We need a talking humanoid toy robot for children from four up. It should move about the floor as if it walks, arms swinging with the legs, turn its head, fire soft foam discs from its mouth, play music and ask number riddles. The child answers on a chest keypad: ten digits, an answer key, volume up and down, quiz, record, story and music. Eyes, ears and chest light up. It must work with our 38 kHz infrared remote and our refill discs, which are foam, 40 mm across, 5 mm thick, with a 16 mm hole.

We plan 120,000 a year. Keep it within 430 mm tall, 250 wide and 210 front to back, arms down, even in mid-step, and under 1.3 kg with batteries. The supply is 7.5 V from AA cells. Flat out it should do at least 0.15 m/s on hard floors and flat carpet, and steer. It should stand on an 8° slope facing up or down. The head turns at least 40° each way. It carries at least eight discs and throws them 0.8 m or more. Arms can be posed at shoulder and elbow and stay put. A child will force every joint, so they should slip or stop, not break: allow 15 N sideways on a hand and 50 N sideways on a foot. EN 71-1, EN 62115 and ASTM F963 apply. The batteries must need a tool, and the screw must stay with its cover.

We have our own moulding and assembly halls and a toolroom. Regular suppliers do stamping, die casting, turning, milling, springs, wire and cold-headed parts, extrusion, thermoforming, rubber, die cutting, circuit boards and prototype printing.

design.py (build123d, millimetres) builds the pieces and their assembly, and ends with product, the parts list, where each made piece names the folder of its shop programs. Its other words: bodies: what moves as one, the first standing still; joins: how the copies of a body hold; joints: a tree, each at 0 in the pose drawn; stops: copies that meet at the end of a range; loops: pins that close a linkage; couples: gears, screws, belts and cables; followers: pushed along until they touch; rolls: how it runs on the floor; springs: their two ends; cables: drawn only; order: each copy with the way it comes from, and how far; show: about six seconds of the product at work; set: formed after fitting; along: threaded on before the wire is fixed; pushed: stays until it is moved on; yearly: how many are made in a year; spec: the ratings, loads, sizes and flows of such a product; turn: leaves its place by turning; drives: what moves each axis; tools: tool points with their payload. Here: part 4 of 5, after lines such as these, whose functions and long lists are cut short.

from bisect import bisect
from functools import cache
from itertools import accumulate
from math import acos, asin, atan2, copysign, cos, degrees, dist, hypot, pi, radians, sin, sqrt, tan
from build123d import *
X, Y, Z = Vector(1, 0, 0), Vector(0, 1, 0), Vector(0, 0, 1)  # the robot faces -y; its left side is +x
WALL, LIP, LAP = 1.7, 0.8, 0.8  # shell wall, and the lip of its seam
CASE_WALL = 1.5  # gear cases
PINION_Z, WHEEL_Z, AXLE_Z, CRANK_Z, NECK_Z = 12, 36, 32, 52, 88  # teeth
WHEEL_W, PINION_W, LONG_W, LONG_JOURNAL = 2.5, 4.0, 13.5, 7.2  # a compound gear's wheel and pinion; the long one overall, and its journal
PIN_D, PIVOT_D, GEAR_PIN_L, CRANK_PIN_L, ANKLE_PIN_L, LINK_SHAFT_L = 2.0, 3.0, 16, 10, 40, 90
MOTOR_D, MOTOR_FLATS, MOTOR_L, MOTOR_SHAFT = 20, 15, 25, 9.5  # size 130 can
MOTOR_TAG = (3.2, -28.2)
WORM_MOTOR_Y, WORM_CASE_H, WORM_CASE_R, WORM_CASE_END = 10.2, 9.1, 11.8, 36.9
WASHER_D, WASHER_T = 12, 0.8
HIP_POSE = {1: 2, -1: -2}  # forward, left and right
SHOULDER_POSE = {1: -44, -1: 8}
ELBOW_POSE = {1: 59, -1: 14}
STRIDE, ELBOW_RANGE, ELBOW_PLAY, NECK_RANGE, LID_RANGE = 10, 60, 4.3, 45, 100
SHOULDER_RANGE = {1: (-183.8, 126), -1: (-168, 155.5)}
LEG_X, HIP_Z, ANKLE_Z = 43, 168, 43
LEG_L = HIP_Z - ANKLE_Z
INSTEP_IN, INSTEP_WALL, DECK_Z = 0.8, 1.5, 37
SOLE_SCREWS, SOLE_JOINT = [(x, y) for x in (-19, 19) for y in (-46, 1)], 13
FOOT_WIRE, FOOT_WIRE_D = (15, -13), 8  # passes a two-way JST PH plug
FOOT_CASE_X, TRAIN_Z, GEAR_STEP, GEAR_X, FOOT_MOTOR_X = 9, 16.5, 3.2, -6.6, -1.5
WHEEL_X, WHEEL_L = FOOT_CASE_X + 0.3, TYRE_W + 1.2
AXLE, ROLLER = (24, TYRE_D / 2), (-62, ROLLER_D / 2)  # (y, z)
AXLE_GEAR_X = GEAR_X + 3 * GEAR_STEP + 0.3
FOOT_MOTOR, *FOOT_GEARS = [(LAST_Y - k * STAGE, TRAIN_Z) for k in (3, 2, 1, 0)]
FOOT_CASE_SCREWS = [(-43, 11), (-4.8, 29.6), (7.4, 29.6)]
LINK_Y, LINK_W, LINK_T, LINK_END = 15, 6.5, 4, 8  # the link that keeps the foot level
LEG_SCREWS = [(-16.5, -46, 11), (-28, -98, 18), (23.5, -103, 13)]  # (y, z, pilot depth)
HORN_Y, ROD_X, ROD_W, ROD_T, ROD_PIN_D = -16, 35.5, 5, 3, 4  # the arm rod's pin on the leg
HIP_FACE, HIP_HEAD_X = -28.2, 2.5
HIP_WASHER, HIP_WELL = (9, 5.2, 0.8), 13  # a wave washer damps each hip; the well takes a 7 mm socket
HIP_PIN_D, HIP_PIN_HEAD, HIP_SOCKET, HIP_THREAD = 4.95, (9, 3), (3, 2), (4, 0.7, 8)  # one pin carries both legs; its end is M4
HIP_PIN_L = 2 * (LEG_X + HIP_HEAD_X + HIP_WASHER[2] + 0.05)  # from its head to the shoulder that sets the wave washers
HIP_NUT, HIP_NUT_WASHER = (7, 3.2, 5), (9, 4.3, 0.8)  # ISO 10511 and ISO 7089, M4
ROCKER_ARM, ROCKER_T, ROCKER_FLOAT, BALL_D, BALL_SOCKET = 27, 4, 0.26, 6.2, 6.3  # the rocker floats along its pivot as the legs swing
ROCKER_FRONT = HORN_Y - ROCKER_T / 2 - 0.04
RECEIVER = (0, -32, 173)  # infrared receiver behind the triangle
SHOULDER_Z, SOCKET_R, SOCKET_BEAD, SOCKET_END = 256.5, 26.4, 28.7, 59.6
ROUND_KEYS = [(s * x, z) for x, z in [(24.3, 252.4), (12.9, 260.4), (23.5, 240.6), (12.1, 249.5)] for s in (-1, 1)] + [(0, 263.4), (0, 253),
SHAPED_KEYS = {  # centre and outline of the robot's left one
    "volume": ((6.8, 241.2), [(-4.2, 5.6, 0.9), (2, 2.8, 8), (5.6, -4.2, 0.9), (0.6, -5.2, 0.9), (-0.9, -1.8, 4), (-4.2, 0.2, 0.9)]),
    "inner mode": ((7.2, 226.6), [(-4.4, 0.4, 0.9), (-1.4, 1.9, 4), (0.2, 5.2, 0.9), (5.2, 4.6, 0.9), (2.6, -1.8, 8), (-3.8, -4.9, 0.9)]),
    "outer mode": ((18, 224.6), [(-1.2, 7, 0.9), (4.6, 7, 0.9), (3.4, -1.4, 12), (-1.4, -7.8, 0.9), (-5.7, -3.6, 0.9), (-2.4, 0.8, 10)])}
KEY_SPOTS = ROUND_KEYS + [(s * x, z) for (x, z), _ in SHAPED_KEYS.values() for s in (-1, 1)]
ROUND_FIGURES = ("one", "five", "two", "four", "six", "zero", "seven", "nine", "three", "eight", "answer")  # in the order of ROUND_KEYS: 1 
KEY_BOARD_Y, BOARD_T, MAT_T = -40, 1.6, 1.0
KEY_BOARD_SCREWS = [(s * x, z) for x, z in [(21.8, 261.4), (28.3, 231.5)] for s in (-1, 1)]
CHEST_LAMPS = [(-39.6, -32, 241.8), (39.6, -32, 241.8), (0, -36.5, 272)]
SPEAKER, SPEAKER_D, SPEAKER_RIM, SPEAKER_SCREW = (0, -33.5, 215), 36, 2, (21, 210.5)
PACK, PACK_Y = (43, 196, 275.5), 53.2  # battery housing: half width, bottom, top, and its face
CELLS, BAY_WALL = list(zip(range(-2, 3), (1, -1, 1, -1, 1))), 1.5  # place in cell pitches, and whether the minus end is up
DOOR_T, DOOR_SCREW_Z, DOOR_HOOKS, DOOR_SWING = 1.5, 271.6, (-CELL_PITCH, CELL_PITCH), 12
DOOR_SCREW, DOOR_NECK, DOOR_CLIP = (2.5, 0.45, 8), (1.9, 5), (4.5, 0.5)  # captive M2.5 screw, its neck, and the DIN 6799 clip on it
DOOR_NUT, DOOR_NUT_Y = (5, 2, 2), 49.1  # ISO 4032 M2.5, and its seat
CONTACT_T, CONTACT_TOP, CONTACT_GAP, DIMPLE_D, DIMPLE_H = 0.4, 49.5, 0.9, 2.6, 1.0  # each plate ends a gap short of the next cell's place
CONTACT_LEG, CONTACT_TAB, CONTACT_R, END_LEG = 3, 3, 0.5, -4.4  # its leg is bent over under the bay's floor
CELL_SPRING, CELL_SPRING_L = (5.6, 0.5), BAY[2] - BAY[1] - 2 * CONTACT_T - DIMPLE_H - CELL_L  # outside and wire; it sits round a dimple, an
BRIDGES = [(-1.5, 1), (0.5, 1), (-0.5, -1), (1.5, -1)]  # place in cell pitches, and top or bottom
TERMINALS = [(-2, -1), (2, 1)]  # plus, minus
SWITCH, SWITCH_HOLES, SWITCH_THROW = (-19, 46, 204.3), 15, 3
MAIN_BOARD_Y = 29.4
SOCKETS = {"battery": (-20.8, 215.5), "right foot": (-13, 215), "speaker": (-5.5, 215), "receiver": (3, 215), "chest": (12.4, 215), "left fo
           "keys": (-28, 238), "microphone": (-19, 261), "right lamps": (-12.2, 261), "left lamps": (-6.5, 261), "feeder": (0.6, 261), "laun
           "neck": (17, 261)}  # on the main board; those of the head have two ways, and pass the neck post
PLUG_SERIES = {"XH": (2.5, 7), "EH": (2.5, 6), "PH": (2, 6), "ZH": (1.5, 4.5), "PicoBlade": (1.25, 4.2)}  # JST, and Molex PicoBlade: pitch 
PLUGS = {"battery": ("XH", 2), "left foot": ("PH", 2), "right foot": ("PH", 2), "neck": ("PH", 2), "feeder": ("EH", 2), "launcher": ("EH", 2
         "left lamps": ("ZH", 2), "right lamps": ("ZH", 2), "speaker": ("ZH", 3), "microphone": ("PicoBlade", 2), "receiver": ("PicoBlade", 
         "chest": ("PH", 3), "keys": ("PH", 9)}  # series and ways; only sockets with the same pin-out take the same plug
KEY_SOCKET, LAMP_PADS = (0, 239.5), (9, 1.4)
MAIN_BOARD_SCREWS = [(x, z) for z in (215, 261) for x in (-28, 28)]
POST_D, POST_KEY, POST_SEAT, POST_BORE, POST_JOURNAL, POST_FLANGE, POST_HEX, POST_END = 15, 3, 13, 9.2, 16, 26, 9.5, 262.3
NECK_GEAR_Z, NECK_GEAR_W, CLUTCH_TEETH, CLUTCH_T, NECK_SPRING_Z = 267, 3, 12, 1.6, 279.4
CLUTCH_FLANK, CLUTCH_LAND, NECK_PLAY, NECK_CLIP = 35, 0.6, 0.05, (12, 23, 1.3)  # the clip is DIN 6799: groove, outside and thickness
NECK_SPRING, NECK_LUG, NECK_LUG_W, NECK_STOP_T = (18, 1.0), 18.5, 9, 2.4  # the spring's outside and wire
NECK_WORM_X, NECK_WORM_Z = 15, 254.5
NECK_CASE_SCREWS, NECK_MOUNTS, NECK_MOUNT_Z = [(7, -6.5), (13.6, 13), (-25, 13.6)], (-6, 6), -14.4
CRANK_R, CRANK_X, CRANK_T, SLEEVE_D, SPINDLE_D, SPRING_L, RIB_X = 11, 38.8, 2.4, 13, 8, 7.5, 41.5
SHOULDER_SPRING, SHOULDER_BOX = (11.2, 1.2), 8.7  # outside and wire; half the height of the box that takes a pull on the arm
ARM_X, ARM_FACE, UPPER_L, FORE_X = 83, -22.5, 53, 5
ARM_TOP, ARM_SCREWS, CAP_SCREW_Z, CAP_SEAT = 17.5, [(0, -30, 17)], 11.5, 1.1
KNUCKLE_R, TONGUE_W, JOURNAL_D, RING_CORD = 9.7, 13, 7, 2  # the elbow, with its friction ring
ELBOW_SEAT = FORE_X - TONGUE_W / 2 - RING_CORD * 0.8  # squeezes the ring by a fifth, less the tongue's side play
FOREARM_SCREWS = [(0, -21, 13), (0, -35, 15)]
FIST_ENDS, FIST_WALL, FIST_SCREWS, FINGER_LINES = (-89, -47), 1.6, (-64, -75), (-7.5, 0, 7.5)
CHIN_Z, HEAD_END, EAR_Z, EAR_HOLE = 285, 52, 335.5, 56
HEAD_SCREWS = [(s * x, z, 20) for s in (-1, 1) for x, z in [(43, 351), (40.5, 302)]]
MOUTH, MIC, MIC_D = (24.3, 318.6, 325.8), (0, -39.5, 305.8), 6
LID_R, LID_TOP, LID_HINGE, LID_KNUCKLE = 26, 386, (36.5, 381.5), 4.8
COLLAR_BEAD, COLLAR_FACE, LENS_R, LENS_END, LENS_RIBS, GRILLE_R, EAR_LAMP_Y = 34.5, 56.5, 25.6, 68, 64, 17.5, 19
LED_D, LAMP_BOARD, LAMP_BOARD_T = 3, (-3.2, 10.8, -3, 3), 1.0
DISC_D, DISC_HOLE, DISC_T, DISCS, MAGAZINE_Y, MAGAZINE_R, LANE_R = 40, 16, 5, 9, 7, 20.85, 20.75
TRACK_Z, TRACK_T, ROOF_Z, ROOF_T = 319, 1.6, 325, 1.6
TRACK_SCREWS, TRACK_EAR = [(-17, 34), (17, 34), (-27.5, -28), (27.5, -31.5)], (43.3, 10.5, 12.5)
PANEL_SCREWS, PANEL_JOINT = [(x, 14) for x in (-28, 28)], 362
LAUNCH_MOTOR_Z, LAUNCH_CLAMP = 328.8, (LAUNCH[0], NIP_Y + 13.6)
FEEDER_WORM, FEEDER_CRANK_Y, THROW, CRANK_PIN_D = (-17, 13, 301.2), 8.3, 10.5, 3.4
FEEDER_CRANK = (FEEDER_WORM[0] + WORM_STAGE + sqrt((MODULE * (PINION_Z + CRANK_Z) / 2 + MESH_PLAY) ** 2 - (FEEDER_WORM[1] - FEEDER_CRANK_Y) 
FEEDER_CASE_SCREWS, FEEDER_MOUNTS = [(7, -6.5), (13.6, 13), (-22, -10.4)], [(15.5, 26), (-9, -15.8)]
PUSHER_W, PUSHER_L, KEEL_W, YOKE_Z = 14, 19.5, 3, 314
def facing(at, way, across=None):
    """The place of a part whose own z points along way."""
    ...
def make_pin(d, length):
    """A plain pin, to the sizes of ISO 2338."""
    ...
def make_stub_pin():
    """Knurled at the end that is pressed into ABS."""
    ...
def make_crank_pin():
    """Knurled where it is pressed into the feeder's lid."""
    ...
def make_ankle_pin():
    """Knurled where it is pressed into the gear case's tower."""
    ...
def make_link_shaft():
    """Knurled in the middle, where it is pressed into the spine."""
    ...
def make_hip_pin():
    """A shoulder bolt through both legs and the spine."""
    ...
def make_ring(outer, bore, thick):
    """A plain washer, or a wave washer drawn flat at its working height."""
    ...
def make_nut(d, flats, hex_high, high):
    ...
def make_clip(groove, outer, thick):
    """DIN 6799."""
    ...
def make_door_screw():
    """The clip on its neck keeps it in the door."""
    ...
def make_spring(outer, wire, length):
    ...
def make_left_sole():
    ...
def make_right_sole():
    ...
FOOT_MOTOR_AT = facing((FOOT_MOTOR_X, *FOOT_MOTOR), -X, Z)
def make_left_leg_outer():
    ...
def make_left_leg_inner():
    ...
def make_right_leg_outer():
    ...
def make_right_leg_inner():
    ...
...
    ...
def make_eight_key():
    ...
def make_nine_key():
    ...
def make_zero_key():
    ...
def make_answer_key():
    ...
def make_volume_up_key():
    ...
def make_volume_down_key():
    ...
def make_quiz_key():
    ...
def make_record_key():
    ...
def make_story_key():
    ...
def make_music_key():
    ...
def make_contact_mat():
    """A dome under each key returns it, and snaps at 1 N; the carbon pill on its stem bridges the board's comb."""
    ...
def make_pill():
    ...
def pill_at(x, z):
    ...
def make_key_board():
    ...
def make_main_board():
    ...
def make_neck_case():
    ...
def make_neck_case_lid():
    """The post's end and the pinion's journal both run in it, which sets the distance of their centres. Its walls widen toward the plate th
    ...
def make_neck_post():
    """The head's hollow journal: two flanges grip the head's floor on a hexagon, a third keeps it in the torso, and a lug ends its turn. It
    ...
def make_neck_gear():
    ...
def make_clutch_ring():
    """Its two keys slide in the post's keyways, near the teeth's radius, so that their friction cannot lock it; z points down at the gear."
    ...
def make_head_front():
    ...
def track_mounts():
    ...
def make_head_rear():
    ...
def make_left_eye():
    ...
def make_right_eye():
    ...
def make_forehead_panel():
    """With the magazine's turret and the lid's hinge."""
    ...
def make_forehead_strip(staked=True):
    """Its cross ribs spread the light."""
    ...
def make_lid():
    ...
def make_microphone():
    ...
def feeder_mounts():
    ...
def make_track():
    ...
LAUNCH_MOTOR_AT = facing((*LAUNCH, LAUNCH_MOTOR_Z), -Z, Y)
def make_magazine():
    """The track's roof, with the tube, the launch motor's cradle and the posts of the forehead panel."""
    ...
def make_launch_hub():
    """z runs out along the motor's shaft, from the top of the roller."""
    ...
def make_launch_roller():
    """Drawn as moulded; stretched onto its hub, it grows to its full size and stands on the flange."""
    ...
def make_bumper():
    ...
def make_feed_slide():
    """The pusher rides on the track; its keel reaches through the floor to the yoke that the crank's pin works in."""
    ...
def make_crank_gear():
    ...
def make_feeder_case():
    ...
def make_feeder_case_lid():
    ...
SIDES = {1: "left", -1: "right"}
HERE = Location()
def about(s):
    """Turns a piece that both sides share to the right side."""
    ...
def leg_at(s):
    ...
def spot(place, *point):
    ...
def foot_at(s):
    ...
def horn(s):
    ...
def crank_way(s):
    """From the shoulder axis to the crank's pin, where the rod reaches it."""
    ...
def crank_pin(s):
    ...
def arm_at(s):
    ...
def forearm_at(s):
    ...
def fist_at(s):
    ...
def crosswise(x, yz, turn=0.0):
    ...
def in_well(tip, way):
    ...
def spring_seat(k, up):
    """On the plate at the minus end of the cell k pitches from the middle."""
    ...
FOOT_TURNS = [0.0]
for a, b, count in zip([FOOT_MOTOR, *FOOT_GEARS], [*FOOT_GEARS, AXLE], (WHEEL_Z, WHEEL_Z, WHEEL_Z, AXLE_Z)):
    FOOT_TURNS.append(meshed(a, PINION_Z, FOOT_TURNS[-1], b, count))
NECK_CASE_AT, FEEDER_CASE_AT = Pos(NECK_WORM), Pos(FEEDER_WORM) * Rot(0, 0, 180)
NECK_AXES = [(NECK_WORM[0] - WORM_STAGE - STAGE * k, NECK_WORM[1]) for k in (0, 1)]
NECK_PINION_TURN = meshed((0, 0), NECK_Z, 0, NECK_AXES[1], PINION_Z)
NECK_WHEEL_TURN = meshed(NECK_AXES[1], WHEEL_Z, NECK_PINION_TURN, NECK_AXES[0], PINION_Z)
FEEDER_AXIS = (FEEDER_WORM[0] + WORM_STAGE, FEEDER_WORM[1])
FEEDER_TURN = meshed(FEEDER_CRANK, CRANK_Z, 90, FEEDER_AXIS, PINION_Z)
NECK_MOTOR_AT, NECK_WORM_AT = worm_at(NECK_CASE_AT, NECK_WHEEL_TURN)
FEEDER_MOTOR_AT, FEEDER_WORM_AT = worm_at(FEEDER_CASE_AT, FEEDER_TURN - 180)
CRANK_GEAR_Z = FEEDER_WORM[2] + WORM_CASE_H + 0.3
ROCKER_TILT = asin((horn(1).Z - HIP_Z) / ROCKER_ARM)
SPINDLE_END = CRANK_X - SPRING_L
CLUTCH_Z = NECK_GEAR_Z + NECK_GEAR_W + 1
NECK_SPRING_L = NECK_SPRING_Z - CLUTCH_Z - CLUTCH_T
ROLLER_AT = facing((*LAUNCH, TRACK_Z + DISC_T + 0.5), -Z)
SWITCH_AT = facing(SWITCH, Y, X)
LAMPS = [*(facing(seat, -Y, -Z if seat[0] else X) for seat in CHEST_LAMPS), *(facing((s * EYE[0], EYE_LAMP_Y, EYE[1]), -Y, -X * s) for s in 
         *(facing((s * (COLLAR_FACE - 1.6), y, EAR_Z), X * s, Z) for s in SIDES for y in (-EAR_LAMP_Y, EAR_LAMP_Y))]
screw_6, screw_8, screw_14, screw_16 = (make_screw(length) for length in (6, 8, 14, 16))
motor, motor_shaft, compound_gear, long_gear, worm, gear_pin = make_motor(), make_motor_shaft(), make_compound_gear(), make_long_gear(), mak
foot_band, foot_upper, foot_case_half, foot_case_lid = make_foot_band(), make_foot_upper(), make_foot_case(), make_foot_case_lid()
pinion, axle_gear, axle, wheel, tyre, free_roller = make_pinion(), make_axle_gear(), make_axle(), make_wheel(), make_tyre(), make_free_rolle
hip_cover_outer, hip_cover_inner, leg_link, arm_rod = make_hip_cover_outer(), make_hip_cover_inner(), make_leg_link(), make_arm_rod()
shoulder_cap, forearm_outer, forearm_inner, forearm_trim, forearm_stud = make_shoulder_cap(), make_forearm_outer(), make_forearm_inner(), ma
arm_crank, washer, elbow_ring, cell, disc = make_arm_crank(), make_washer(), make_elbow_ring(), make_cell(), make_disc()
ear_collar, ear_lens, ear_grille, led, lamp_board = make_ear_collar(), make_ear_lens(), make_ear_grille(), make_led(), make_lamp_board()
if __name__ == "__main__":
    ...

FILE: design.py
    bridge_contact, end_contact, cell_spring, pill = make_bridge_contact(), make_end_contact(), make_spring(*CELL_SPRING, CELL_SPRING_L), make_pill()
    key_at = lambda name, s: Pos(s * SHAPED_KEYS[name][0][0], 0, SHAPED_KEYS[name][0][1])
    ear_at = lambda s: facing((0, 0, EAR_Z), X * s, Y)
    beside = lambda s, yz: [foot_at(s) * facing((u * WHEEL_X, *yz), X * u) for u in SIDES]
    assembly = Compound(children=[
        HERE * make_torso_rear(),  # Torso rear-1
        HERE * make_torso_front(),  # Torso front-1
        *[in_well(tip, Y) * screw_8 for tip in torso_wells()],  # Torso screw
        HERE * make_chest_arc(),  # Chest arc-1
        round_key_at(*ROUND_KEYS[0]) * make_one_key(),  # One key-1
        round_key_at(*ROUND_KEYS[1]) * make_five_key(),  # Five key-1
        round_key_at(*ROUND_KEYS[2]) * make_two_key(),  # Two key-1
        round_key_at(*ROUND_KEYS[3]) * make_four_key(),  # Four key-1
        round_key_at(*ROUND_KEYS[4]) * make_six_key(),  # Six key-1
        round_key_at(*ROUND_KEYS[5]) * make_zero_key(),  # Zero key-1
        round_key_at(*ROUND_KEYS[6]) * make_seven_key(),  # Seven key-1
        round_key_at(*ROUND_KEYS[7]) * make_nine_key(),  # Nine key-1
        round_key_at(*ROUND_KEYS[8]) * make_three_key(),  # Three key-1
        round_key_at(*ROUND_KEYS[9]) * make_eight_key(),  # Eight key-1
        round_key_at(*ROUND_KEYS[10]) * make_answer_key(),  # Answer key-1
        key_at("volume", 1) * make_volume_up_key(),  # Volume up key-1
        key_at("volume", -1) * make_volume_down_key(),  # Volume down key-1
        key_at("inner mode", 1) * make_quiz_key(),  # Quiz key-1
        key_at("inner mode", -1) * make_record_key(),  # Record key-1
        key_at("outer mode", 1) * make_story_key(),  # Story key-1
        key_at("outer mode", -1) * make_music_key(),  # Music key-1
        HERE * make_contact_mat(),  # Contact mat-1
        *[pill_at(x, z) * pill for x, z in KEY_SPOTS],  # Carbon pill
        facing((0, KEY_BOARD_Y + BOARD_T, 0), -Y, X) * make_key_board(),  # Key board-1
        *[facing((x, KEY_BOARD_Y + BOARD_T, z), Y) * screw_8 for x, z in KEY_BOARD_SCREWS],  # Key board screw
        facing((0, MAIN_BOARD_Y, 0), -Y, X) * make_main_board(),  # Main board-1
        *[facing((x, MAIN_BOARD_Y - BOARD_T, z), -Y) * screw_8 for x, z in MAIN_BOARD_SCREWS],  # Main board screw
        facing(SPEAKER, -Y) * make_speaker(),  # Speaker-1
        *[facing((s * SPEAKER_SCREW[0], SPEAKER[1] + SPEAKER_RIM, SPEAKER_SCREW[1]), Y) * washer for s in SIDES],  # Speaker washer
        *[facing((s * SPEAKER_SCREW[0], SPEAKER[1] + SPEAKER_RIM + WASHER_T, SPEAKER_SCREW[1]), Y) * screw_8 for s in SIDES],  # Speaker screw
        *[place * Pos(0, 0, -1) * led for place in LAMPS],  # LED
        *[place * Pos(0, 0, -1 - LAMP_BOARD_T) * lamp_board for place in LAMPS],  # Lamp board
        SWITCH_AT * make_switch(),  # Switch-1
        SWITCH_AT * Pos(SWITCH_THROW / 2, 0, 0) * make_switch_slider(),  # Switch slider-1
        *[SWITCH_AT * facing((s * SWITCH_HOLES / 2, 0, -0.6), -Z) * screw_6 for s in SIDES],  # Switch screw
        *[contact_place(x, end) * bridge_contact for x, end in BRIDGES],  # Bridge contact
        *[contact_place(x, end) * end_contact for x, end in TERMINALS],  # End contact
        *[facing(spring_seat(k, up), -Z * up) * cell_spring for k, up in CELLS],  # Cell spring
        *[facing(spring_seat(k, up) - Z * up * CELL_SPRING_L, -Z * up) * cell for k, up in CELLS],  # Cell
        HERE * make_battery_door(),  # Battery door-1
        facing((0, PACK_Y + DOOR_T, DOOR_SCREW_Z), Y) * make_door_screw(),  # Door screw-1
        facing((0, PACK_Y - 0.1, DOOR_SCREW_Z), -Y, -Z) * make_clip(DOOR_NECK[0], *DOOR_CLIP),  # Door clip-1
        facing((0, DOOR_NUT_Y, DOOR_SCREW_Z), -Y, X) * make_nut(DOOR_SCREW[0], *DOOR_NUT),  # Door nut-1
        HERE * make_pelvis_front(),  # Pelvis front-1
        HERE * make_pelvis_rear(),  # Pelvis rear-1
        *[in_well(tip, Y) * screw_8 for tip in pelvis_wells()],  # Pelvis screw
        HERE * make_belt_shield(),  # Belt shield-1
        HERE * make_belt_bezel(),  # Belt bezel-1
        HERE * make_belt_triangle(),  # Belt triangle-1
        facing(RECEIVER, -Y, X) * make_receiver(),  # Receiver-1
        Pos(0, 0, HIP_Z) * make_spine(),  # Spine-1
        facing((0, HORN_Y, HIP_Z), -Y, (cos(ROCKER_TILT), 0, sin(ROCKER_TILT))) * make_rocker(),  # Rocker-1
        facing((0, ROCKER_FRONT, HIP_Z), -Y) * washer,  # Rocker washer-1
        facing((0, ROCKER_FRONT - WASHER_T, HIP_Z), -Y) * screw_8,  # Rocker screw-1
        facing((HIP_PIN_L / 2, 0, HIP_Z), X) * make_hip_pin(),  # Hip pin-1
        facing((-HIP_PIN_L / 2, 0, HIP_Z), -X) * make_ring(*HIP_NUT_WASHER),  # Hip nut washer-1
        facing((-HIP_PIN_L / 2 - HIP_NUT_WASHER[2], 0, HIP_Z), -X) * make_nut(HIP_THREAD[0], *HIP_NUT),  # Hip nut-1
        *[facing((s * (LEG_X + HIP_HEAD_X + 0.03), 0, HIP_Z), X * s) * make_ring(*HIP_WASHER) for s in SIDES],  # Hip washer
        facing((-LINK_SHAFT_L / 2, LINK_Y, HIP_Z), X) * make_link_shaft(),  # Link shaft-1
        leg_at(1) * make_left_leg_outer(),  # Left leg outer-1
        leg_at(1) * make_left_leg_inner(),  # Left leg inner-1
        leg_at(-1) * make_right_leg_outer(),  # Right leg outer-1
        leg_at(-1) * make_right_leg_inner(),  # Right leg inner-1
        *[leg_at(s) * in_well((-s * LAP, y, z), -X * s) * screw_8 for s in SIDES for y, z, _ in LEG_SCREWS],  # Leg screw
        *[leg_at(s) * about(s) * hip_cover_outer for s in SIDES],  # Hip cover outer
        *[leg_at(s) * about(s) * hip_cover_inner for s in SIDES],  # Hip cover inner
        leg_at(1) * make_left_calf_oval(),  # Left calf oval-1
        leg_at(-1) * make_right_calf_oval(),  # Right calf oval-1
        leg_at(1) * make_left_calf_centre(),  # Left calf centre-1
        leg_at(-1) * make_right_calf_centre(),  # Right calf centre-1
        *[Pos(0, LINK_Y, 0) * leg_at(s) * facing((0, 0, 0), X, -Z) * leg_link for s in SIDES],  # Leg link
        *[facing(horn(s), X, crank_pin(s) - horn(s)) * arm_rod for s in SIDES],  # Arm rod
        *[foot_at(s) * facing((-ANKLE_PIN_L / 2, 0, ANKLE_Z), X) * make_ankle_pin() for s in SIDES],  # Ankle pin
        *[foot_at(s) * facing((-8, LINK_Y, ANKLE_Z), X) * make_pin(PIVOT_D, 16) for s in SIDES],  # Link pin
        foot_at(1) * make_left_sole(),  # Left sole-1
        foot_at(-1) * make_right_sole(),  # Right sole-1
        *[foot_at(s) * foot_band for s in SIDES],  # Foot band
        *[foot_at(s) * foot_upper for s in SIDES],  # Foot upper
        *[foot_at(s) * in_well((x, y, SOLE_JOINT), -Z) * screw_8 for s in SIDES for x, y in SOLE_SCREWS],  # Sole screw
        *[foot_at(s) * foot_case_half for s in SIDES],  # Foot case
        *[foot_at(s) * foot_case_lid for s in SIDES],  # Foot case lid
        *[foot_at(s) * facing((-FOOT_CASE_X, y, z), -X) * screw_16 for s in SIDES for y, z in FOOT_CASE_SCREWS],  # Foot case screw
        *[place * motor for place in (foot_at(1) * FOOT_MOTOR_AT, foot_at(-1) * FOOT_MOTOR_AT, NECK_MOTOR_AT, FEEDER_MOTOR_AT, LAUNCH_MOTOR_AT)],  # Motor
        *[place * motor_shaft for place in (foot_at(1) * FOOT_MOTOR_AT, foot_at(-1) * FOOT_MOTOR_AT, NECK_MOTOR_AT, FEEDER_MOTOR_AT, LAUNCH_MOTOR_AT)],  # Motor shaft
        *[foot_at(s) * crosswise(GEAR_X - 0.7, FOOT_MOTOR) * pinion for s in SIDES],  # Pinion
        *[foot_at(s) * crosswise(GEAR_X + k * GEAR_STEP, yz, FOOT_TURNS[k + 1]) * compound_gear for s in SIDES for k, yz in enumerate(FOOT_GEARS)],  # Compound gear
        *[foot_at(s) * crosswise(-GEAR_PIN_L / 2, yz) * gear_pin for s in SIDES for yz in FOOT_GEARS],  # Gear pin
        *[foot_at(s) * crosswise(AXLE_GEAR_X, AXLE, FOOT_TURNS[4]) * axle_gear for s in SIDES],  # Axle gear
        *[foot_at(s) * crosswise(0, yz) * axle for s in SIDES for yz in (AXLE, ROLLER)],  # Axle
        *[place * wheel for s in SIDES for place in beside(s, AXLE)],  # Wheel
        *[place * tyre for s in SIDES for place in beside(s, AXLE)],  # Tyre
        *[place * free_roller for s in SIDES for place in beside(s, ROLLER)],  # Free roller
        *[facing((s * CRANK_X, 0, SHOULDER_Z), X * s, crank_way(s)) * arm_crank for s in SIDES],  # Arm crank
        *[facing((s * SPINDLE_END, 0, SHOULDER_Z), X * s) * make_spring(*SHOULDER_SPRING, SPRING_L) for s in SIDES],  # Shoulder spring
        *[facing((s * SPINDLE_END, 0, SHOULDER_Z), -X * s) * washer for s in SIDES],  # Shoulder washer
        *[facing((s * (SPINDLE_END - WASHER_T), 0, SHOULDER_Z), -X * s) * screw_8 for s in SIDES],  # Shoulder screw
        arm_at(1) * make_left_upper_arm_outer(),  # Left upper arm outer-1
        arm_at(1) * make_left_upper_arm_inner(),  # Left upper arm inner-1
        arm_at(-1) * make_right_upper_arm_outer(),  # Right upper arm outer-1
        arm_at(-1) * make_right_upper_arm_inner(),  # Right upper arm inner-1
        *[arm_at(s) * about(s) * shoulder_cap for s in SIDES],  # Shoulder cap
        *[arm_at(s) * in_well((s * x, 0, z), -X * s) * screw_8 for s in SIDES for x, z in ((-LAP, ARM_SCREWS[0][1]), (ELBOW_SEAT, -UPPER_L))],  # Upper arm screw
        *[arm_at(s) * in_well((-s * CAP_SEAT, 0, CAP_SCREW_Z), -X * s) * screw_14 for s in SIDES],  # Cap screw
        *[arm_at(s) * facing((s * (ELBOW_SEAT + RING_CORD * 0.4), 0, -UPPER_L), X) * elbow_ring for s in SIDES],  # Elbow ring
        *[forearm_at(s) * about(s) * forearm_outer for s in SIDES],  # Forearm outer
        *[forearm_at(s) * about(s) * forearm_inner for s in SIDES],  # Forearm inner
        *[forearm_at(s) * in_well((-s * LAP, y, z), -X * s) * screw_8 for s in SIDES for y, z, _ in FOREARM_SCREWS],  # Forearm screw
        *[forearm_at(s) * about(s) * forearm_trim for s in SIDES],  # Forearm trim
        *[forearm_at(s) * about(s) * forearm_stud for s in SIDES],  # Forearm stud
        fist_at(1) * make_left_fist_palm(),  # Left fist palm-1
        fist_at(1) * make_left_fist_back(),  # Left fist back-1
        fist_at(-1) * make_right_fist_palm(),  # Right fist palm-1
        fist_at(-1) * make_right_fist_back(),  # Right fist back-1
        *[fist_at(s) * in_well((0, 0, z), -X * s) * screw_14 for s in SIDES for z in FIST_SCREWS],  # Fist screw
        NECK_CASE_AT * make_neck_case(),  # Neck case-1
        NECK_CASE_AT * make_neck_case_lid(),  # Neck case lid-1
        *[case * facing((x, y, -WORM_CASE_H), -Z) * screw_16 for case, spots in ((NECK_CASE_AT, NECK_CASE_SCREWS), (FEEDER_CASE_AT, FEEDER_CASE_SCREWS)) for x, y in spots],  # Worm case screw
        *[facing(Vector(tip) - Y * 2, -Y) * screw_8 for tip in neck_mounts()],  # Neck drive screw
        *[place * worm for place in (NECK_WORM_AT, FEEDER_WORM_AT)],  # Worm
        Pos(*NECK_AXES[0], NECK_WORM_Z - WHEEL_W / 2) * Rot(0, 0, NECK_WHEEL_TURN) * compound_gear,  # Compound gear-7
        Pos(*NECK_AXES[1], NECK_WORM_Z - WHEEL_W / 2 + GEAR_STEP) * Rot(0, 0, NECK_PINION_TURN) * long_gear,  # Long gear-1
        Pos(*FEEDER_AXIS, FEEDER_WORM[2] - WHEEL_W / 2) * Rot(0, 0, FEEDER_TURN) * long_gear,  # Long gear-2
        Pos(*NECK_AXES[0], NECK_WORM_Z - GEAR_PIN_L / 2) * gear_pin,  # Gear pin-7
        *[Pos(x, y, z - GEAR_PIN_L / 2) * make_stub_pin() for x, y, z in ((*NECK_AXES[1], NECK_WORM_Z), (*FEEDER_AXIS, FEEDER_WORM[2]))],  # Stub pin
        HERE * make_neck_post(),  # Neck post-1
        Pos(0, 0, NECK_GEAR_Z) * make_neck_gear(),  # Neck gear-1
        facing((0, 0, CLUTCH_Z), -Z, X) * make_clutch_ring(),  # Clutch ring-1
        Pos(0, 0, CLUTCH_Z + CLUTCH_T) * make_spring(*NECK_SPRING, NECK_SPRING_L),  # Neck spring-1
        Pos(0, 0, NECK_GEAR_Z - 1.3) * Rot(0, 0, 90) * make_clip(*NECK_CLIP),  # Neck clip-1
        HERE * make_head_rear(),  # Head rear-1
        HERE * make_head_front(),  # Head front-1
        *[in_well((x, -LAP, z), Y) * screw_8 for x, z, _ in HEAD_SCREWS],  # Head screw
        HERE * make_left_eye(),  # Left eye-1
        HERE * make_right_eye(),  # Right eye-1
        facing(MIC, -Y) * make_microphone(),  # Microphone-1
        HERE * make_forehead_panel(),  # Forehead panel-1
        HERE * make_forehead_strip(),  # Forehead strip-1
        HERE * make_lid(),  # Lid-1

        facing((GEAR_PIN_L / 2, *LID_HINGE), -X) * make_stub_pin(),  # Lid pin-1
        *[ear_at(s) * ear_collar for s in SIDES],  # Ear collar
        *[ear_at(s) * ear_lens for s in SIDES],  # Ear lens
        *[ear_at(s) * ear_grille for s in SIDES],  # Ear grille
        *[ear_at(s) * facing((0, 0, COLLAR_FACE - 1.6), -Z) * screw_8 for s in SIDES],  # Ear screw
        HERE * make_track(),  # Track-1
        HERE * make_magazine(),  # Magazine-1
        *[facing((x, y, TRACK_Z - TRACK_T), -Z) * screw_14 for x, y in TRACK_SCREWS],  # Track screw
        *[in_well((x, y, PANEL_JOINT), -Z) * screw_8 for x, y in PANEL_SCREWS],  # Panel screw
        *[facing((x, TRACK_EAR[1], z), -Y) * screw_8 for x, _, z in track_mounts()],  # Launcher screw
        Pos(*LAUNCH_CLAMP, LAUNCH_MOTOR_Z + MOTOR_L) * washer,  # Motor washer-1
        Pos(*LAUNCH_CLAMP, LAUNCH_MOTOR_Z + MOTOR_L + WASHER_T) * screw_8,  # Motor screw-1
        ROLLER_AT * make_launch_hub(),  # Launch hub-1
        ROLLER_AT * make_launch_roller(),  # Launch roller-1
        Pos(0, 0, TRACK_Z) * make_bumper(),  # Bumper-1
        HERE * make_feed_slide(),  # Feed slide-1
        Pos(*FEEDER_CRANK, CRANK_GEAR_Z) * Rot(0, 0, 90) * make_crank_gear(),  # Crank gear-1
        Pos(*FEEDER_CRANK, FEEDER_WORM[2] + WORM_CASE_H - 7) * make_crank_pin(),  # Crank pin-1
        FEEDER_CASE_AT * make_feeder_case(),  # Feeder case-1
        FEEDER_CASE_AT * make_feeder_case_lid(),  # Feeder case lid-1
        *[facing(Vector(tip) - Z * CASE_WALL, -Z) * screw_8 for tip in feeder_mounts()],  # Feeder screw
        *[Pos(0, MAGAZINE_Y, TRACK_Z + k * DISC_T) * disc for k in range(DISCS)],  # Disc
    ])


# ---------------------------------------------------------------- the product
WHITE, BLACK, PINK, GREY, NATURAL = "#f1f1f4 plastic", "#121216 plastic", "#ef8fb0 plastic", "#3a3a40 plastic", "#f0ead8 plastic"
LENS, PIN_STEEL = "#e8559c translucent plastic", "cold-heading steel C10C"
MOULDED = {
    ("ABS", WHITE): ["Torso rear", "Torso front", "Battery door", "Pelvis front", "Pelvis rear", "Belt bezel", "Left leg outer", "Left leg inner", "Right leg outer", "Right leg inner", "Left sole", "Right sole", "Foot upper",
                     "Left upper arm outer", "Left upper arm inner", "Right upper arm outer", "Right upper arm inner", "Forearm outer", "Forearm inner", "Forearm stud",
                     "Head rear", "Head front", "Lid", "Ear collar", "Ear grille", "Spine", "Leg link", "Foot case", "Foot case lid"],
    ("ABS", BLACK): ["Belt shield", "Hip cover outer", "Hip cover inner", "Left calf oval", "Right calf oval", "Foot band", "Shoulder cap", "Forearm trim",
                     "Left fist palm", "Left fist back", "Right fist palm", "Right fist back", "Forehead panel", "Track", "Magazine"],
    ("ABS", PINK): [*(f"{name.title()} key" for name in ROUND_FIGURES), "Volume up key", "Volume down key", "Quiz key", "Record key", "Story key", "Music key"],
    ("ABS", "#d8466e plastic"): ["Left calf centre", "Right calf centre"],
    ("ABS", GREY): ["Neck case", "Neck case lid", "Feeder case", "Feeder case lid"],
    ("PC", LENS): ["Chest arc", "Forehead strip", "Ear lens"],
    ("PC", "#4a2030 translucent plastic"): ["Left eye", "Right eye"],
    ("PC", "#d8142e translucent plastic"): ["Belt triangle"],
    ("acetal (POM)", NATURAL): ["Rocker", "Arm rod", "Arm crank", "Pinion", "Compound gear", "Long gear", "Axle gear", "Worm", "Wheel", "Free roller",
                                "Neck post", "Neck gear", "Clutch ring", "Launch hub", "Feed slide", "Crank gear"],
    ("TPE", "black rubber"): ["Tyre", "Launch roller"],
    ("silicone", "#d9d9d9 plastic"): ["Contact mat"]}
STAKED = ["Belt shield", "Belt triangle", "Chest arc", "Forehead strip", "Hip cover inner", "Forearm stud", "Left calf centre", "Right calf centre", "Torso rear"]
SCREWS = {6: ["Switch screw"],
          8: ["Key board screw", "Main board screw", "Torso screw", "Speaker screw", "Pelvis screw", "Rocker screw", "Leg screw", "Sole screw", "Shoulder screw", "Upper arm screw", "Forearm screw",
              "Neck drive screw", "Head screw", "Ear screw", "Panel screw", "Launcher screw", "Motor screw", "Feeder screw"],
          14: ["Cap screw", "Fist screw", "Track screw"],
          16: ["Foot case screw", "Worm case screw"]}
MOTOR, SLIDE_SWITCH = "130 DC motor 6 V 9000 rpm with knurled shaft and 100 nF suppressor", "slide switch 2 A 12 V with ears"
KEYS = [*(f"{name.title()} key-1" for name in ROUND_FIGURES), "Volume up key-1", "Volume down key-1", "Quiz key-1", "Record key-1", "Story key-1", "Music key-1"]


def made(name, material, finish, **more):
    return {name: {"folder": name.lower().replace(" ", "_"), "material": material, "finish": finish, **more}}


def copies(name, first, last=None):
    return [f"{name}-{k}" for k in range(first, (last or first) + 1)]


def of(s, *names, each=1):
    """One side's copies of pieces that both sides share."""
    return [copy for name in names for copy in copies(name, each * (s < 0) + 1, each * (1 + (s < 0)))]


def handed(s, *names):
    return [f"{SIDES[s].title()} {name}-1" for name in names]


PILLS, CONTACTS = copies("Carbon pill", 1, len(KEY_SPOTS)), copies("Bridge contact", 1, len(BRIDGES)) + copies("End contact", 1, len(TERMINALS))
SPRING_PLATES = [(spring, plate) for spring, (k, up) in zip(copies("Cell spring", 1, len(CELLS)), CELLS)
                 for plate, (x, end) in zip(CONTACTS, BRIDGES + TERMINALS) if end == up and abs(x - k) < 1]


def xyz(*point):
    return [round(v, 4) + 0.0 for v in Vector(*point)]


def hinge(name, base, moves, at, axis, **more):
    return {"name": name, "type": "hinge", "on": base, "moves": moves, "at": xyz(at), "axis": xyz(axis), **more}


def slide(name, base, moves, at, axis, **more):
    return {**hinge(name, base, moves, at, axis, **more), "type": "slide"}


def put(what, way=None, travel=25):
    return {"put": [what] if isinstance(what, str) else what, **({"from": xyz(way), "travel": travel} if way else {})}


def led_in(what, *moves):
    return {"put": [what] if isinstance(what, str) else what, "path": [xyz(move) for move in moves]}


def group(name, *steps):
    return {"group": name, "steps": list(steps)}


def lamps(first, last, way):
    return [put(copies("LED", first, last), way, 12), put(copies("Lamp board", first, last), way, 8)]


def motor_with(k, name, gear, way):
    return group(name, put([f"Motor-{k}", f"Motor shaft-{k}"]), put(gear, way, 15))


def side_bodies(s):
    side, gears, axles = SIDES[s], of(s, "Compound gear", each=3), of(s, "Axle", each=2)
    return {f"{side} leg": handed(s, "leg outer", "leg inner", "calf oval", "calf centre") + of(s, "Hip cover outer", "Hip cover inner") + of(s, "Leg screw", each=3),
            f"{side} foot": handed(s, "sole") + of(s, "Foot band", "Foot upper", "Foot case", "Foot case lid", "Motor", "Ankle pin", "Link pin") + of(s, "Sole screw", each=4) + of(s, "Foot case screw", "Gear pin", each=3),
            f"{side} link": of(s, "Leg link"),
            f"{side} wheels": axles[:1] + of(s, "Axle gear") + of(s, "Wheel", "Tyre", each=2),
            f"{side} rollers": axles[1:] + of(s, "Free roller", each=2),
            f"{side} rotor": of(s, "Motor shaft", "Pinion"),
            **{f"{side} gear {k + 1}": [gear] for k, gear in enumerate(gears)},
            f"{side} rod": of(s, "Arm rod"),
            f"{side} crank": of(s, "Arm crank"),
            f"{side} upper arm": handed(s, "upper arm outer", "upper arm inner") + of(s, "Shoulder cap", "Cap screw", "Elbow ring", "Shoulder spring", "Shoulder washer", "Shoulder screw") + of(s, "Upper arm screw", each=2),
            f"{side} forearm": of(s, "Forearm outer", "Forearm inner", "Forearm trim", "Forearm stud") + handed(s, "fist palm", "fist back") + of(s, "Forearm screw", "Fist screw", each=2)}


def side_joins(s):
    drive, free = of(s, "Axle", each=2)
    wheels = of(s, "Wheel", each=2)
    pressed = [of(s, "Pinion", "Motor shaft"), of(s, "Ankle pin", "Foot case"), [*of(s, "Axle gear"), drive], *([wheel, drive] for wheel in wheels),
               *zip(of(s, "Tyre", each=2), wheels), *([roller, free] for roller in of(s, "Free roller", each=2))]
    staked = [of(s, "Hip cover inner") + handed(s, "leg inner"), handed(s, "calf centre", "leg outer"), of(s, "Forearm stud", "Forearm outer")]
    glued = [of(s, "Hip cover outer") + handed(s, "leg outer"), [*handed(s, "eye"), "Head front-1"]]
    return [[*pair, how] for how, pairs in (("press", pressed), ("stake", staked), ("glue", glued)) for pair in pairs]


def side_joints(s):
    side, foot, shoulder = SIDES[s], lambda yz: spot(foot_at(s), 0, *yz), (s * ARM_X, 0, SHOULDER_Z)
    # The washer only damps the hip; the drag of the foot's gear train keeps the stride where it stops
    return [hinge(f"{side} hip", "torso", f"{side} leg", leg_at(s).position, -X, range=[a * STRIDE - HIP_POSE[s] for a in (-1, 1)], holds_by=of(s, "Hip washer") + handed(s, "leg outer")),
            hinge(f"{side} ankle", f"{side} leg", f"{side} foot", foot((0, ANKLE_Z)), -X),
            hinge(f"{side} link", "torso", f"{side} link", (s * LEG_X, LINK_Y, HIP_Z), -X),
            hinge(f"{side} wheels", f"{side} foot", f"{side} wheels", foot(AXLE), X),
            hinge(f"{side} rollers", f"{side} foot", f"{side} rollers", foot(ROLLER), X),
            hinge(f"{side} rotor", f"{side} foot", f"{side} rotor", foot(FOOT_MOTOR), X),
            *(hinge(f"{side} gear {k + 1}", f"{side} foot", f"{side} gear {k + 1}", foot(yz), X) for k, yz in enumerate(FOOT_GEARS)),
            hinge(f"{side} rod", f"{side} leg", f"{side} rod", horn(s), X),
            hinge(f"{side} arm swing", "torso", f"{side} crank", (s * RIB_X, 0, SHOULDER_Z), -X),
            hinge(f"{side} shoulder", f"{side} crank", f"{side} upper arm", shoulder, -X, range=[a - SHOULDER_POSE[s] for a in SHOULDER_RANGE[s]], holds_by=of(s, "Arm crank") + handed(s, "upper arm inner")),
            hinge(f"{side} elbow", f"{side} upper arm", f"{side} forearm", forearm_at(s).position, -X, range=[a - ELBOW_POSE[s] for a in (-ELBOW_PLAY, ELBOW_RANGE + ELBOW_PLAY)], holds_by=of(s, "Elbow ring", "Forearm inner"))]


def side_stops(s):
    meet = {"hip": [handed(s, "leg inner") + ["Link shaft-1"]] * 2, "shoulder": [of(s, "Forearm inner", "Ear lens"), (handed(s, "fist palm") if s > 0 else of(s, "Forearm inner")) + of(s, "Ear lens")],
            "elbow": [of(s, "Forearm inner") + handed(s, half) for half in ("upper arm outer", "upper arm inner")]}
    ranges = {joint["name"]: joint.get("range") for joint in side_joints(s)}
    return [{"joint": f"{SIDES[s]} {name}", "at": at, "between": pair} for name, pairs in meet.items() for at, pair in zip(ranges[f"{SIDES[s]} {name}"], pairs)]


def side_loops(s):
    side = SIDES[s]
    return [{"between": [f"{side} link", f"{side} foot"], "at": xyz(spot(foot_at(s), 0, LINK_Y, ANKLE_Z)), "axis": xyz(X)},
            {"between": [f"{side} rod", f"{side} crank"], "at": xyz(crank_pin(s)), "axis": xyz(X)},
            {"between": [f"{side} leg", "rocker"], "type": "slot", "at": xyz(s * ROCKER_ARM * cos(ROCKER_TILT), HORN_Y, horn(s).Z), "axis": xyz(Y), "along": xyz(X)}]


def couple(follows, drive, ratio, *between):
    return {"follows": follows, "drive": drive, "ratio": ratio, "between": list(between)}


def side_couples(s):
    joints = [f"{SIDES[s]} {name}" for name in ("rotor", "gear 1", "gear 2", "gear 3", "wheels")]
    gears = of(s, "Pinion") + of(s, "Compound gear", each=3) + of(s, "Axle gear")
    return [couple(*joints[k:k + 2], -count / PINION_Z, *gears[k:k + 2]) for k, count in reversed(list(enumerate((WHEEL_Z, WHEEL_Z, WHEEL_Z, AXLE_Z))))]


def leg_steps(s):
    side, out = SIDES[s], X * s
    (drive, free), wheels, tyres, rollers = (of(s, name, each=2) for name in ("Axle", "Wheel", "Tyre", "Free roller"))
    return group(f"{side} leg",
                 put(of(s, "Foot case")), motor_with(1 + (s < 0), f"{side} foot motor", of(s, "Pinion"), -X), put(f"@{side} foot motor", -X, 45),
                 put(of(s, "Gear pin", each=3) + of(s, "Link pin") + [free], -X, 40),
                 group(f"{side} axle", put(drive), put(of(s, "Axle gear"), X)), put(f"@{side} axle", -X, 40),
                 *(put(gear, -X) for gear in of(s, "Compound gear", each=3)[::-1]), put(of(s, "Leg link"), -X), put(of(s, "Foot case lid"), -X, 30), put(of(s, "Foot case screw", each=3), -X),
                 *(put(what, X * u, 15) for k, u in enumerate(SIDES) for what in ([wheels[k], rollers[k]], tyres[k])),
                 put(handed(s, "sole"), -Z, 40), put(of(s, "Foot band"), Z, 170), led_in(of(s, "Foot upper"), Z * 14, (leg_at(s).position - spot(leg_at(s), 0, 0, -LEG_L)) * 1.2),
                 put(of(s, "Sole screw", each=4), -Z), put(of(s, "Ankle pin"), X, 45),
                 group(f"{side} inner leg", put(handed(s, "leg inner")), put(of(s, "Hip cover inner"), -out, 35), put(of(s, "Arm rod"), out)), put(f"@{side} inner leg", -out, 45),
                 group(f"{side} outer leg", put(handed(s, "leg outer")), put(handed(s, "calf oval"), out, 15), put(handed(s, "calf centre"), out, 15)), put(f"@{side} outer leg", out, 45),
                 put(of(s, "Leg screw", each=3), -out, 40))


def arm_steps(s):
    side, out = SIDES[s], X * s
    up = lambda place: spot(place, 0, 0, 1) - place.position
    return group(f"{side} arm",
                 put(handed(s, "upper arm outer")),
                 group(f"{side} forearm", put(of(s, "Forearm outer")), put(of(s, "Forearm trim"), out, 15), put(of(s, "Forearm stud"), out, 15), put(of(s, "Forearm inner"), -out), put(of(s, "Forearm screw", each=2), -out, 35),
                       *(led_in(handed(s, half), -out * 3.3, -out * 25 - up(forearm_at(s)) * 25) for half in ("fist back", "fist palm")), put(of(s, "Fist screw", each=2), -out, 35)),
                 put(f"@{side} forearm", -out, 45), put(of(s, "Elbow ring"), -out, 10), put(handed(s, "upper arm inner"), -out, 30), put(of(s, "Upper arm screw", each=2), -out, 30),
                 put(of(s, "Shoulder cap"), up(arm_at(s)), 50), put(of(s, "Cap screw"), -out, 40),
                 *(put(of(s, name), -out, 35) for name in ("Arm crank", "Shoulder spring", "Shoulder washer", "Shoulder screw")))


def ear_steps(s):
    out, first = X * s, 8 + 2 * (s < 0)
    return [group(f"{SIDES[s]} ear", put(of(s, "Ear collar")), *lamps(first, first + 1, -out), put(of(s, "Ear lens"), out, 15), put(of(s, "Ear grille"), out, 15), put(of(s, "Ear screw"), -out, 15)), put(f"@{SIDES[s]} ear", -Y, 70)]


LAUNCHER_STEPS = group(
    "launcher", put("Magazine-1"), put(["Motor-5", "Motor shaft-5"], Z, 60), put("Motor washer-1", Z, 30), put("Motor screw-1", Z, 35),
    group("roller", put("Launch hub-1"), put("Launch roller-1", Z, 10)), put("@roller", -Z, 12),
    group("forehead", put("Forehead panel-1"), put("Forehead strip-1", Z, 15), *lamps(6, 7, -Z)), put("@forehead", Z, 30), put(copies("Panel screw", 1, 2), -Z, 50),
    group("track", put("Track-1"), put("Bumper-1", Z, 10)), put("@track", -Z, 15), put("Feed slide-1", Y, 45), put(copies("Track screw", 1, 4), -Z),
    group("feeder", put("Feeder case-1"), put("Stub pin-2", Z), put("Long gear-2", Z), motor_with(4, "feeder motor", "Worm-2", Y), led_in("@feeder motor", Z * 25),
          put("Feeder case lid-1", Z), put(copies("Worm case screw", 4, 6), -Z), put("Crank pin-1", Z), put("Crank gear-1", Z, 10)),
    put("@feeder", -Z), put(copies("Feeder screw", 1, 2), -Z))
HEAD_STEPS = group(
    "head", put("Head rear-1"), LAUNCHER_STEPS, put("@launcher", -Y, 70), put(copies("Launcher screw", 1, 2), -Y, 55),
    group("neck", put("Neck post-1"), put("Neck spring-1", -Z), put("Clutch ring-1", -Z), put("Neck gear-1", -Z), put("Neck clip-1", -Y)), put("@neck", -Y, 40),
    *ear_steps(1), *ear_steps(-1),
    group("face", put("Head front-1"), put(["Left eye-1", "Right eye-1", "Microphone-1"], Y, 50), *lamps(4, 5, Y)), put("@face", -Y, 60), put(copies("Head screw", 1, 4), Y, 50))
NECK_DRIVE_STEPS = group(
    "neck drive", put("Neck case-1"), put(["Gear pin-7", "Stub pin-1"], Z), put("Compound gear-7", Z), put("Long gear-1", Z), motor_with(3, "neck motor", "Worm-1", -Y), led_in("@neck motor", Z * 25),
    put("Neck case lid-1", Z), put(copies("Worm case screw", 1, 3), -Z))
BACK_STEPS = group(
    "back", put("Torso rear-1"), put("Door nut-1", -Y),
    *(step for (spring, plate), (k, up) in zip(SPRING_PLATES, CELLS) for step in (group(f"minus contact {k + 3}", put(plate), put(spring, -Z * up, 10)), put(f"@minus contact {k + 3}", Y))), put("End contact-1", Y),
    put(["Switch-1", "Switch slider-1"], -Y, 60), put(copies("Switch screw", 1, 2), -Y), put("Main board-1", -Y, 40), put(copies("Main board screw", 1, 4), -Y))
DOOR_STEPS = group("door", put("Battery door-1"), put("Door screw-1", Y), put("Door clip-1", Z, 10))
CHEST_STEPS = group(
    "chest", put("Torso front-1"), put(["Chest arc-1", "Belt shield-1"], -Y), put("Belt bezel-1", -Y), put("Belt triangle-1", -Y), put(KEYS, Y),
    group("mat", put("Contact mat-1"), put(PILLS, Y, 10)), put("@mat", Y, 45), put("Key board-1", Y, 45),
    put(copies("Key board screw", 1, 4), Y), *lamps(1, 3, Y), put("Speaker-1", Y, 40), put(copies("Speaker washer", 1, 2), Y), put(copies("Speaker screw", 1, 2), Y))


def wire(d, colour, *points):
    """A lead through (body, point), heading at each the way that its neighbours give."""
    spots = [Vector(point) for _, point in points]
    ways = [sum(((b - a).normalized() for a, b in zip(spots[max(k - 1, 0):], spots[max(k - 1, 0) + 1:k + 2])), Vector()).normalized() for k in range(len(spots))]
    return {"d": d, "finish": f"{colour} rubber", "through": [[carrier, xyz(at), xyz(way)] for (carrier, _), at, way in zip(points, spots, ways)]}


def leads(d, starts, ends, apart, *points):
    """Leads side by side, each from its own start to its own end."""
    return [wire(d, colour, start, *((carrier, Vector(at) + apart * d * (k - (len(starts) - 1) / 2)) for carrier, at in points), end)
            for k, (colour, start, end) in enumerate(zip(("red", "black", "white"), starts, ends))]


def on(body_name, *points):
    return [(body_name, point) for point in points]


def plug(name, *ways):
    """Where the leads enter a socket of the main board."""
    (x, z), (series, count) = SOCKETS[name], PLUGS[name]
    pitch, high = PLUG_SERIES[series]
    return on("torso", *((x + pitch * (pin - (count + 1) / 2), MAIN_BOARD_Y - BOARD_T - high, z) for pin in ways))


def tags(body_name, motor):
    return on(body_name, *(spot(motor, s * MOTOR_TAG[0], 0, MOTOR_TAG[1]) for s in SIDES))


def pads(k):
    return on("torso" if k <= len(CHEST_LAMPS) else "head", *(spot(LAMPS[k - 1], LAMP_PADS[0], s * LAMP_PADS[1], -1 - LAMP_BOARD_T) for s in SIDES))


def through_neck(name, x, y):
    """From a socket, a service loop under the post, and the way up its bore."""
    start = SOCKETS[name][0]
    return [*on("torso", (start * 0.9 - 2, 17, 259.5), (start / 2 - 6, 12, 250), (x - 9 + start / 5, 8 + y, 236), (x - 5, y + 2, 231), (x - 2, y - 1, 241), (x - 1, y, 257)),
            *on("head", (x, y, POST_END + 3), (x, y, CHIN_Z + 1))]


def foot_leads(s):
    side = SIDES[s]
    return leads(MOTOR_WIRE, plug(f"{side} foot", 1, 2), tags(f"{side} foot", foot_at(s) * FOOT_MOTOR_AT), X,
                 *on("torso", (SOCKETS[f"{side} foot"][0], 15, 214), (s * 25, 9, 206), (s * 27.5, 4, 198), (s * 35, 0, 192)),
                 *on(f"{side} leg", *(spot(leg_at(s), *point) for point in ((s, -6, 14), (s * 5, -10.3, 0), (s * 6, -4, -25), (s * 4, -4, -55), (8, -8, -90), (14, -12.5, -115)))),
                 *on(f"{side} foot", *(spot(foot_at(s), *point) for point in ((*FOOT_WIRE, DECK_Z - 1), (21, -13.5, 29.5), (26, -15, 25), (26.3, -18.6, 20)))))


def key_lead(k):
    """One of the nine cores to the key board, counted from the middle one; they turn from an upright row to a level one, in a loop that lets the chest be plugged in before it is shut."""
    (x, z), (u, v) = SOCKETS["keys"], KEY_SOCKET
    loop = [(-27.5, 14, z + 1.2 * k), (-27 + 0.5 * k, 2, 230 + 0.7 * k), (-22 + 0.8 * k, -6, 214), (-14 + 0.8 * k, -8, 204), (-8 + 0.8 * k, -12, 212), (-10 + 0.8 * k, -10, 228), (-5 + k, -16, v), (k, -26, v)]
    return wire(SIGNAL_WIRE, "grey", *on("torso", (x, SOCKET_Y, z + 2 * k), *loop, (u + k, KEY_BOARD_Y + BOARD_T + 4.2, v)))


def head_lamp_leads(s):
    """Ear, eye and forehead lamps of one side, one after the other in parallel."""
    ear, eye, strip = 8 + 2 * (s < 0), 4 + (s < 0), 7 - (s < 0)
    down = [(7, -3, 293), (25, -3, 298), (36, -4, 309)] if s > 0 else [(-6, -2, 290.4), (-20, -4, 289.6), (-31, -4, 290.5), (-35, -4, 297), (-36, -5, 309)]
    return [*leads(SIGNAL_WIRE, plug(f"{SIDES[s]} lamps", 1, 2), pads(ear), Y, *through_neck(f"{SIDES[s]} lamps", s * 2.6 - 0.4, 0), *on("head", *down, (s * 44.5, -4, 322), (s * 47, -15, 340))),
            *leads(SIGNAL_WIRE, pads(ear), pads(ear + 1), Z, *on("head", (s * 49.5, -12, 344), (s * 49.5, 12, 344))),
            *leads(SIGNAL_WIRE, pads(ear), pads(eye), Z, *on("head", (s * 46, -21, 343), (s * 39, -28, 339), (s * 28, -29.5, 338), (s * 19, -25.5, 341))),
            *leads(SIGNAL_WIRE, pads(eye), pads(strip), Y, *on("head", (s * 14.5, -24.5, 348), (s * 7, -24.5, 355)))]


MOTOR_WIRE, SIGNAL_WIRE, SUPPLY_WIRE = 1.0, 0.7, 1.3  # AWG 26, 30 and 22
SOCKET_Y = MAIN_BOARD_Y - BOARD_T - PLUG_SERIES["PH"][1]
PLUS, MINUS = (("torso", spot(contact_place(x, end), END_LEG, -LEG_BEND - CONTACT_R - CONTACT_T, CONTACT_TAB)) for x, end in TERMINALS)
SWITCH_IN, SWITCH_OUT = on("torso", *(spot(SWITCH_AT, x, 0, -8) for x in (0, 3)))
LAMP_SEATS = ["Torso front-1"] * 3 + ["Left eye-1", "Right eye-1"] + ["Forehead panel-1"] * 2 + ["Ear collar-1"] * 2 + ["Ear collar-2"] * 2
FEEDER_PIN = (FEEDER_CRANK[0], FEEDER_CRANK[1] + THROW, YOKE_Z + 1)

product = {
    "name": "Talking humanoid toy robot with keypad and foam disc launcher",
    "yearly": 120000,
    "pieces": {
        **{name: made(name, material, finish, **({"set": True} if name in STAKED else {}))[name] for (material, finish), names in MOULDED.items() for name in names},
        **made("Disc", "foam", "#f3c623 plastic"),
        **made("Bumper", "rubber", "black rubber"),
        **{name: made(name, PIN_STEEL, "nickel")[name] for name in ("Axle", "Ankle pin", "Stub pin", "Crank pin")},
        **{name: made(name, "bolt steel 23MnB4", "nickel")[name] for name in ("Hip pin", "Link shaft")},
        **made("Lid pin", PIN_STEEL, "nickel", folder="stub_pin"),
        **made("Bridge contact", "steel DC01", "nickel", set=True),
        **made("End contact", "steel DC01", "nickel", set=True),
        **made("Cell spring", "spring steel", "nickel"),
        **made("Shoulder spring", "spring steel", "steel"),
        **made("Neck spring", "spring steel", "steel"),
        **made("Main board", "FR4", "green plastic"),
        **made("Key board", "FR4", "green plastic"),
        **made("Lamp board", "FR4", "green plastic"),
        **{f"{where} washer": {"folder": "washer", "material": "steel DC01", "finish": "zinc steel"} for where in ("Speaker", "Rocker", "Shoulder", "Motor")},
        **{name: {"bought": f"TAPPING 2.6x{length}"} for length, names in SCREWS.items() for name in names},
        **{name: {"bought": f"ISO2338 {size}"} for name, size in (("Link pin", "3x16"), ("Gear pin", "2x16"))},
        "Hip washer": {"bought": "wave spring washer 5.2 x 9 x 0.2, 12 N at 0.8 mm high", "finish": "steel", "material": "spring steel", "grams": 0.07},
        "Hip nut": {"bought": "ISO10511 M4"},
        "Hip nut washer": {"bought": "ISO7089 M4"},
        "Door screw": {"bought": "captive pan-head screw M2.5 x 8, neck 1.9 x 5", "finish": "nickel", "material": "steel", "grams": 0.45,
                       "threads": [{"male": True, "d": DOOR_SCREW[0], "pitch": DOOR_SCREW[1], "from": [0, 0, -DOOR_NECK[1]], "to": [0, 0, -DOOR_SCREW[2]]}]},
        "Door clip": {"bought": "DIN6799 1.9"},
        "Door nut": {"bought": "ISO4032 M2.5"},
        "Carbon pill": {"bought": "conductive silicone pill 3 x 0.5, 100 ohm", "finish": "black rubber", "material": "silicone", "grams": 0.004},
        "Neck clip": {"bought": "DIN6799 12"},
        "Elbow ring": {"bought": "ORING 7x2"},
        "Cell": {"bought": "CELL AA", "grams": 23},
        "LED": {"bought": "LED 3"},
        "Motor": {"bought": MOTOR, "finish": "zinc steel", "material": "steel", "grams": 17},
        "Motor shaft": {"bought": MOTOR, "finish": "steel", "material": "steel", "grams": 0.85},
        "Switch": {"bought": SLIDE_SWITCH, "finish": "zinc steel", "material": "steel", "grams": 1.2},
        "Switch slider": {"bought": SLIDE_SWITCH, "finish": "black plastic", "material": "PA6", "grams": 0.2},
        "Speaker": {"bought": "speaker 36 mm 8 ohm 0.5 W", "finish": "black plastic", "material": "steel", "grams": 9},
        "Microphone": {"bought": "electret microphone 6 x 2.7", "finish": "aluminium", "material": "aluminium", "grams": 0.3},
        "Receiver": {"bought": "infrared receiver 38 kHz 3.3 V", "finish": "black plastic", "material": "epoxy", "grams": 0.4}},
    "bodies": {
        "torso": ["Torso rear-1"],
        **side_bodies(1), **side_bodies(-1),
        "rocker": ["Rocker-1"],
        "head": [*(f"{name}-1" for name in ("Head rear", "Head front", "Left eye", "Right eye", "Microphone", "Forehead panel", "Forehead strip", "Lid pin", "Neck post", "Neck gear", "Clutch ring", "Neck spring", "Neck clip",
                                            "Track", "Magazine", "Motor washer", "Motor screw", "Bumper", "Crank pin", "Feeder case", "Feeder case lid")),
                 *(copy for name in ("Ear collar", "Ear lens", "Ear grille", "Ear screw", "Panel screw", "Launcher screw", "Feeder screw") for copy in copies(name, 1, 2)),
                 *copies("Head screw", 1, 4), *copies("Track screw", 1, 4), *copies("LED", 4, 11), *copies("Lamp board", 4, 11), *copies("Motor", 4, 5), *copies("Worm case screw", 4, 6), "Stub pin-2"],
        "neck pinion": ["Long gear-1"], "neck worm wheel": ["Compound gear-7"], "neck rotor": ["Motor shaft-3", "Worm-1"],
        "feeder crank": ["Crank gear-1"], "feeder worm wheel": ["Long gear-2"], "feeder rotor": ["Motor shaft-4", "Worm-2"], "feed slide": ["Feed slide-1"],
        "launch roller": ["Motor shaft-5", "Launch hub-1", "Launch roller-1"], "disc": ["Disc-1"], "disc stack": copies("Disc", 2, DISCS), "lid": ["Lid-1"], "switch slider": ["Switch slider-1"],
        **{f"key {k + 1}": [key] for k, key in enumerate(KEYS)}},
    "joins": [
        *side_joins(1), *side_joins(-1),
        *([a, b, "press"] for a, b in (("Link shaft-1", "Spine-1"), ("Worm-1", "Motor shaft-3"), ("Worm-2", "Motor shaft-4"), ("Launch hub-1", "Motor shaft-5"), ("Launch roller-1", "Launch hub-1"),
                                       ("Stub pin-1", "Neck case-1"), ("Stub pin-2", "Feeder case-1"), ("Crank pin-1", "Feeder case lid-1"), ("Lid pin-1", "Forehead panel-1"))),
        *([plate, "Torso rear-1", "stake"] for plate in CONTACTS),
        *([spring, plate, "solder"] for spring, plate in SPRING_PLATES),
        *(["Contact mat-1", pill, "overmould"] for pill in PILLS),
        *([a, b, "stake"] for a, b in (("Chest arc-1", "Torso front-1"), ("Belt shield-1", "Torso front-1"), ("Belt triangle-1", "Belt shield-1"), ("Forehead strip-1", "Forehead panel-1"),
                                       ("Torso rear-1", "Door nut-1"))),
        *([f"LED-{k + 1}", seat, "glue"] for k, seat in enumerate(LAMP_SEATS)),
        *([f"LED-{k + 1}", f"Lamp board-{k + 1}", "solder"] for k in range(len(LAMPS))),
        *([f"Disc-{k + 1}", f"Disc-{k}", "rests"] for k in range(2, DISCS)),
        ["Microphone-1", "Head front-1", "glue"], ["Receiver-1", "Pelvis front-1", "glue"], ["Speaker-1", "Torso front-1", "glue"]],
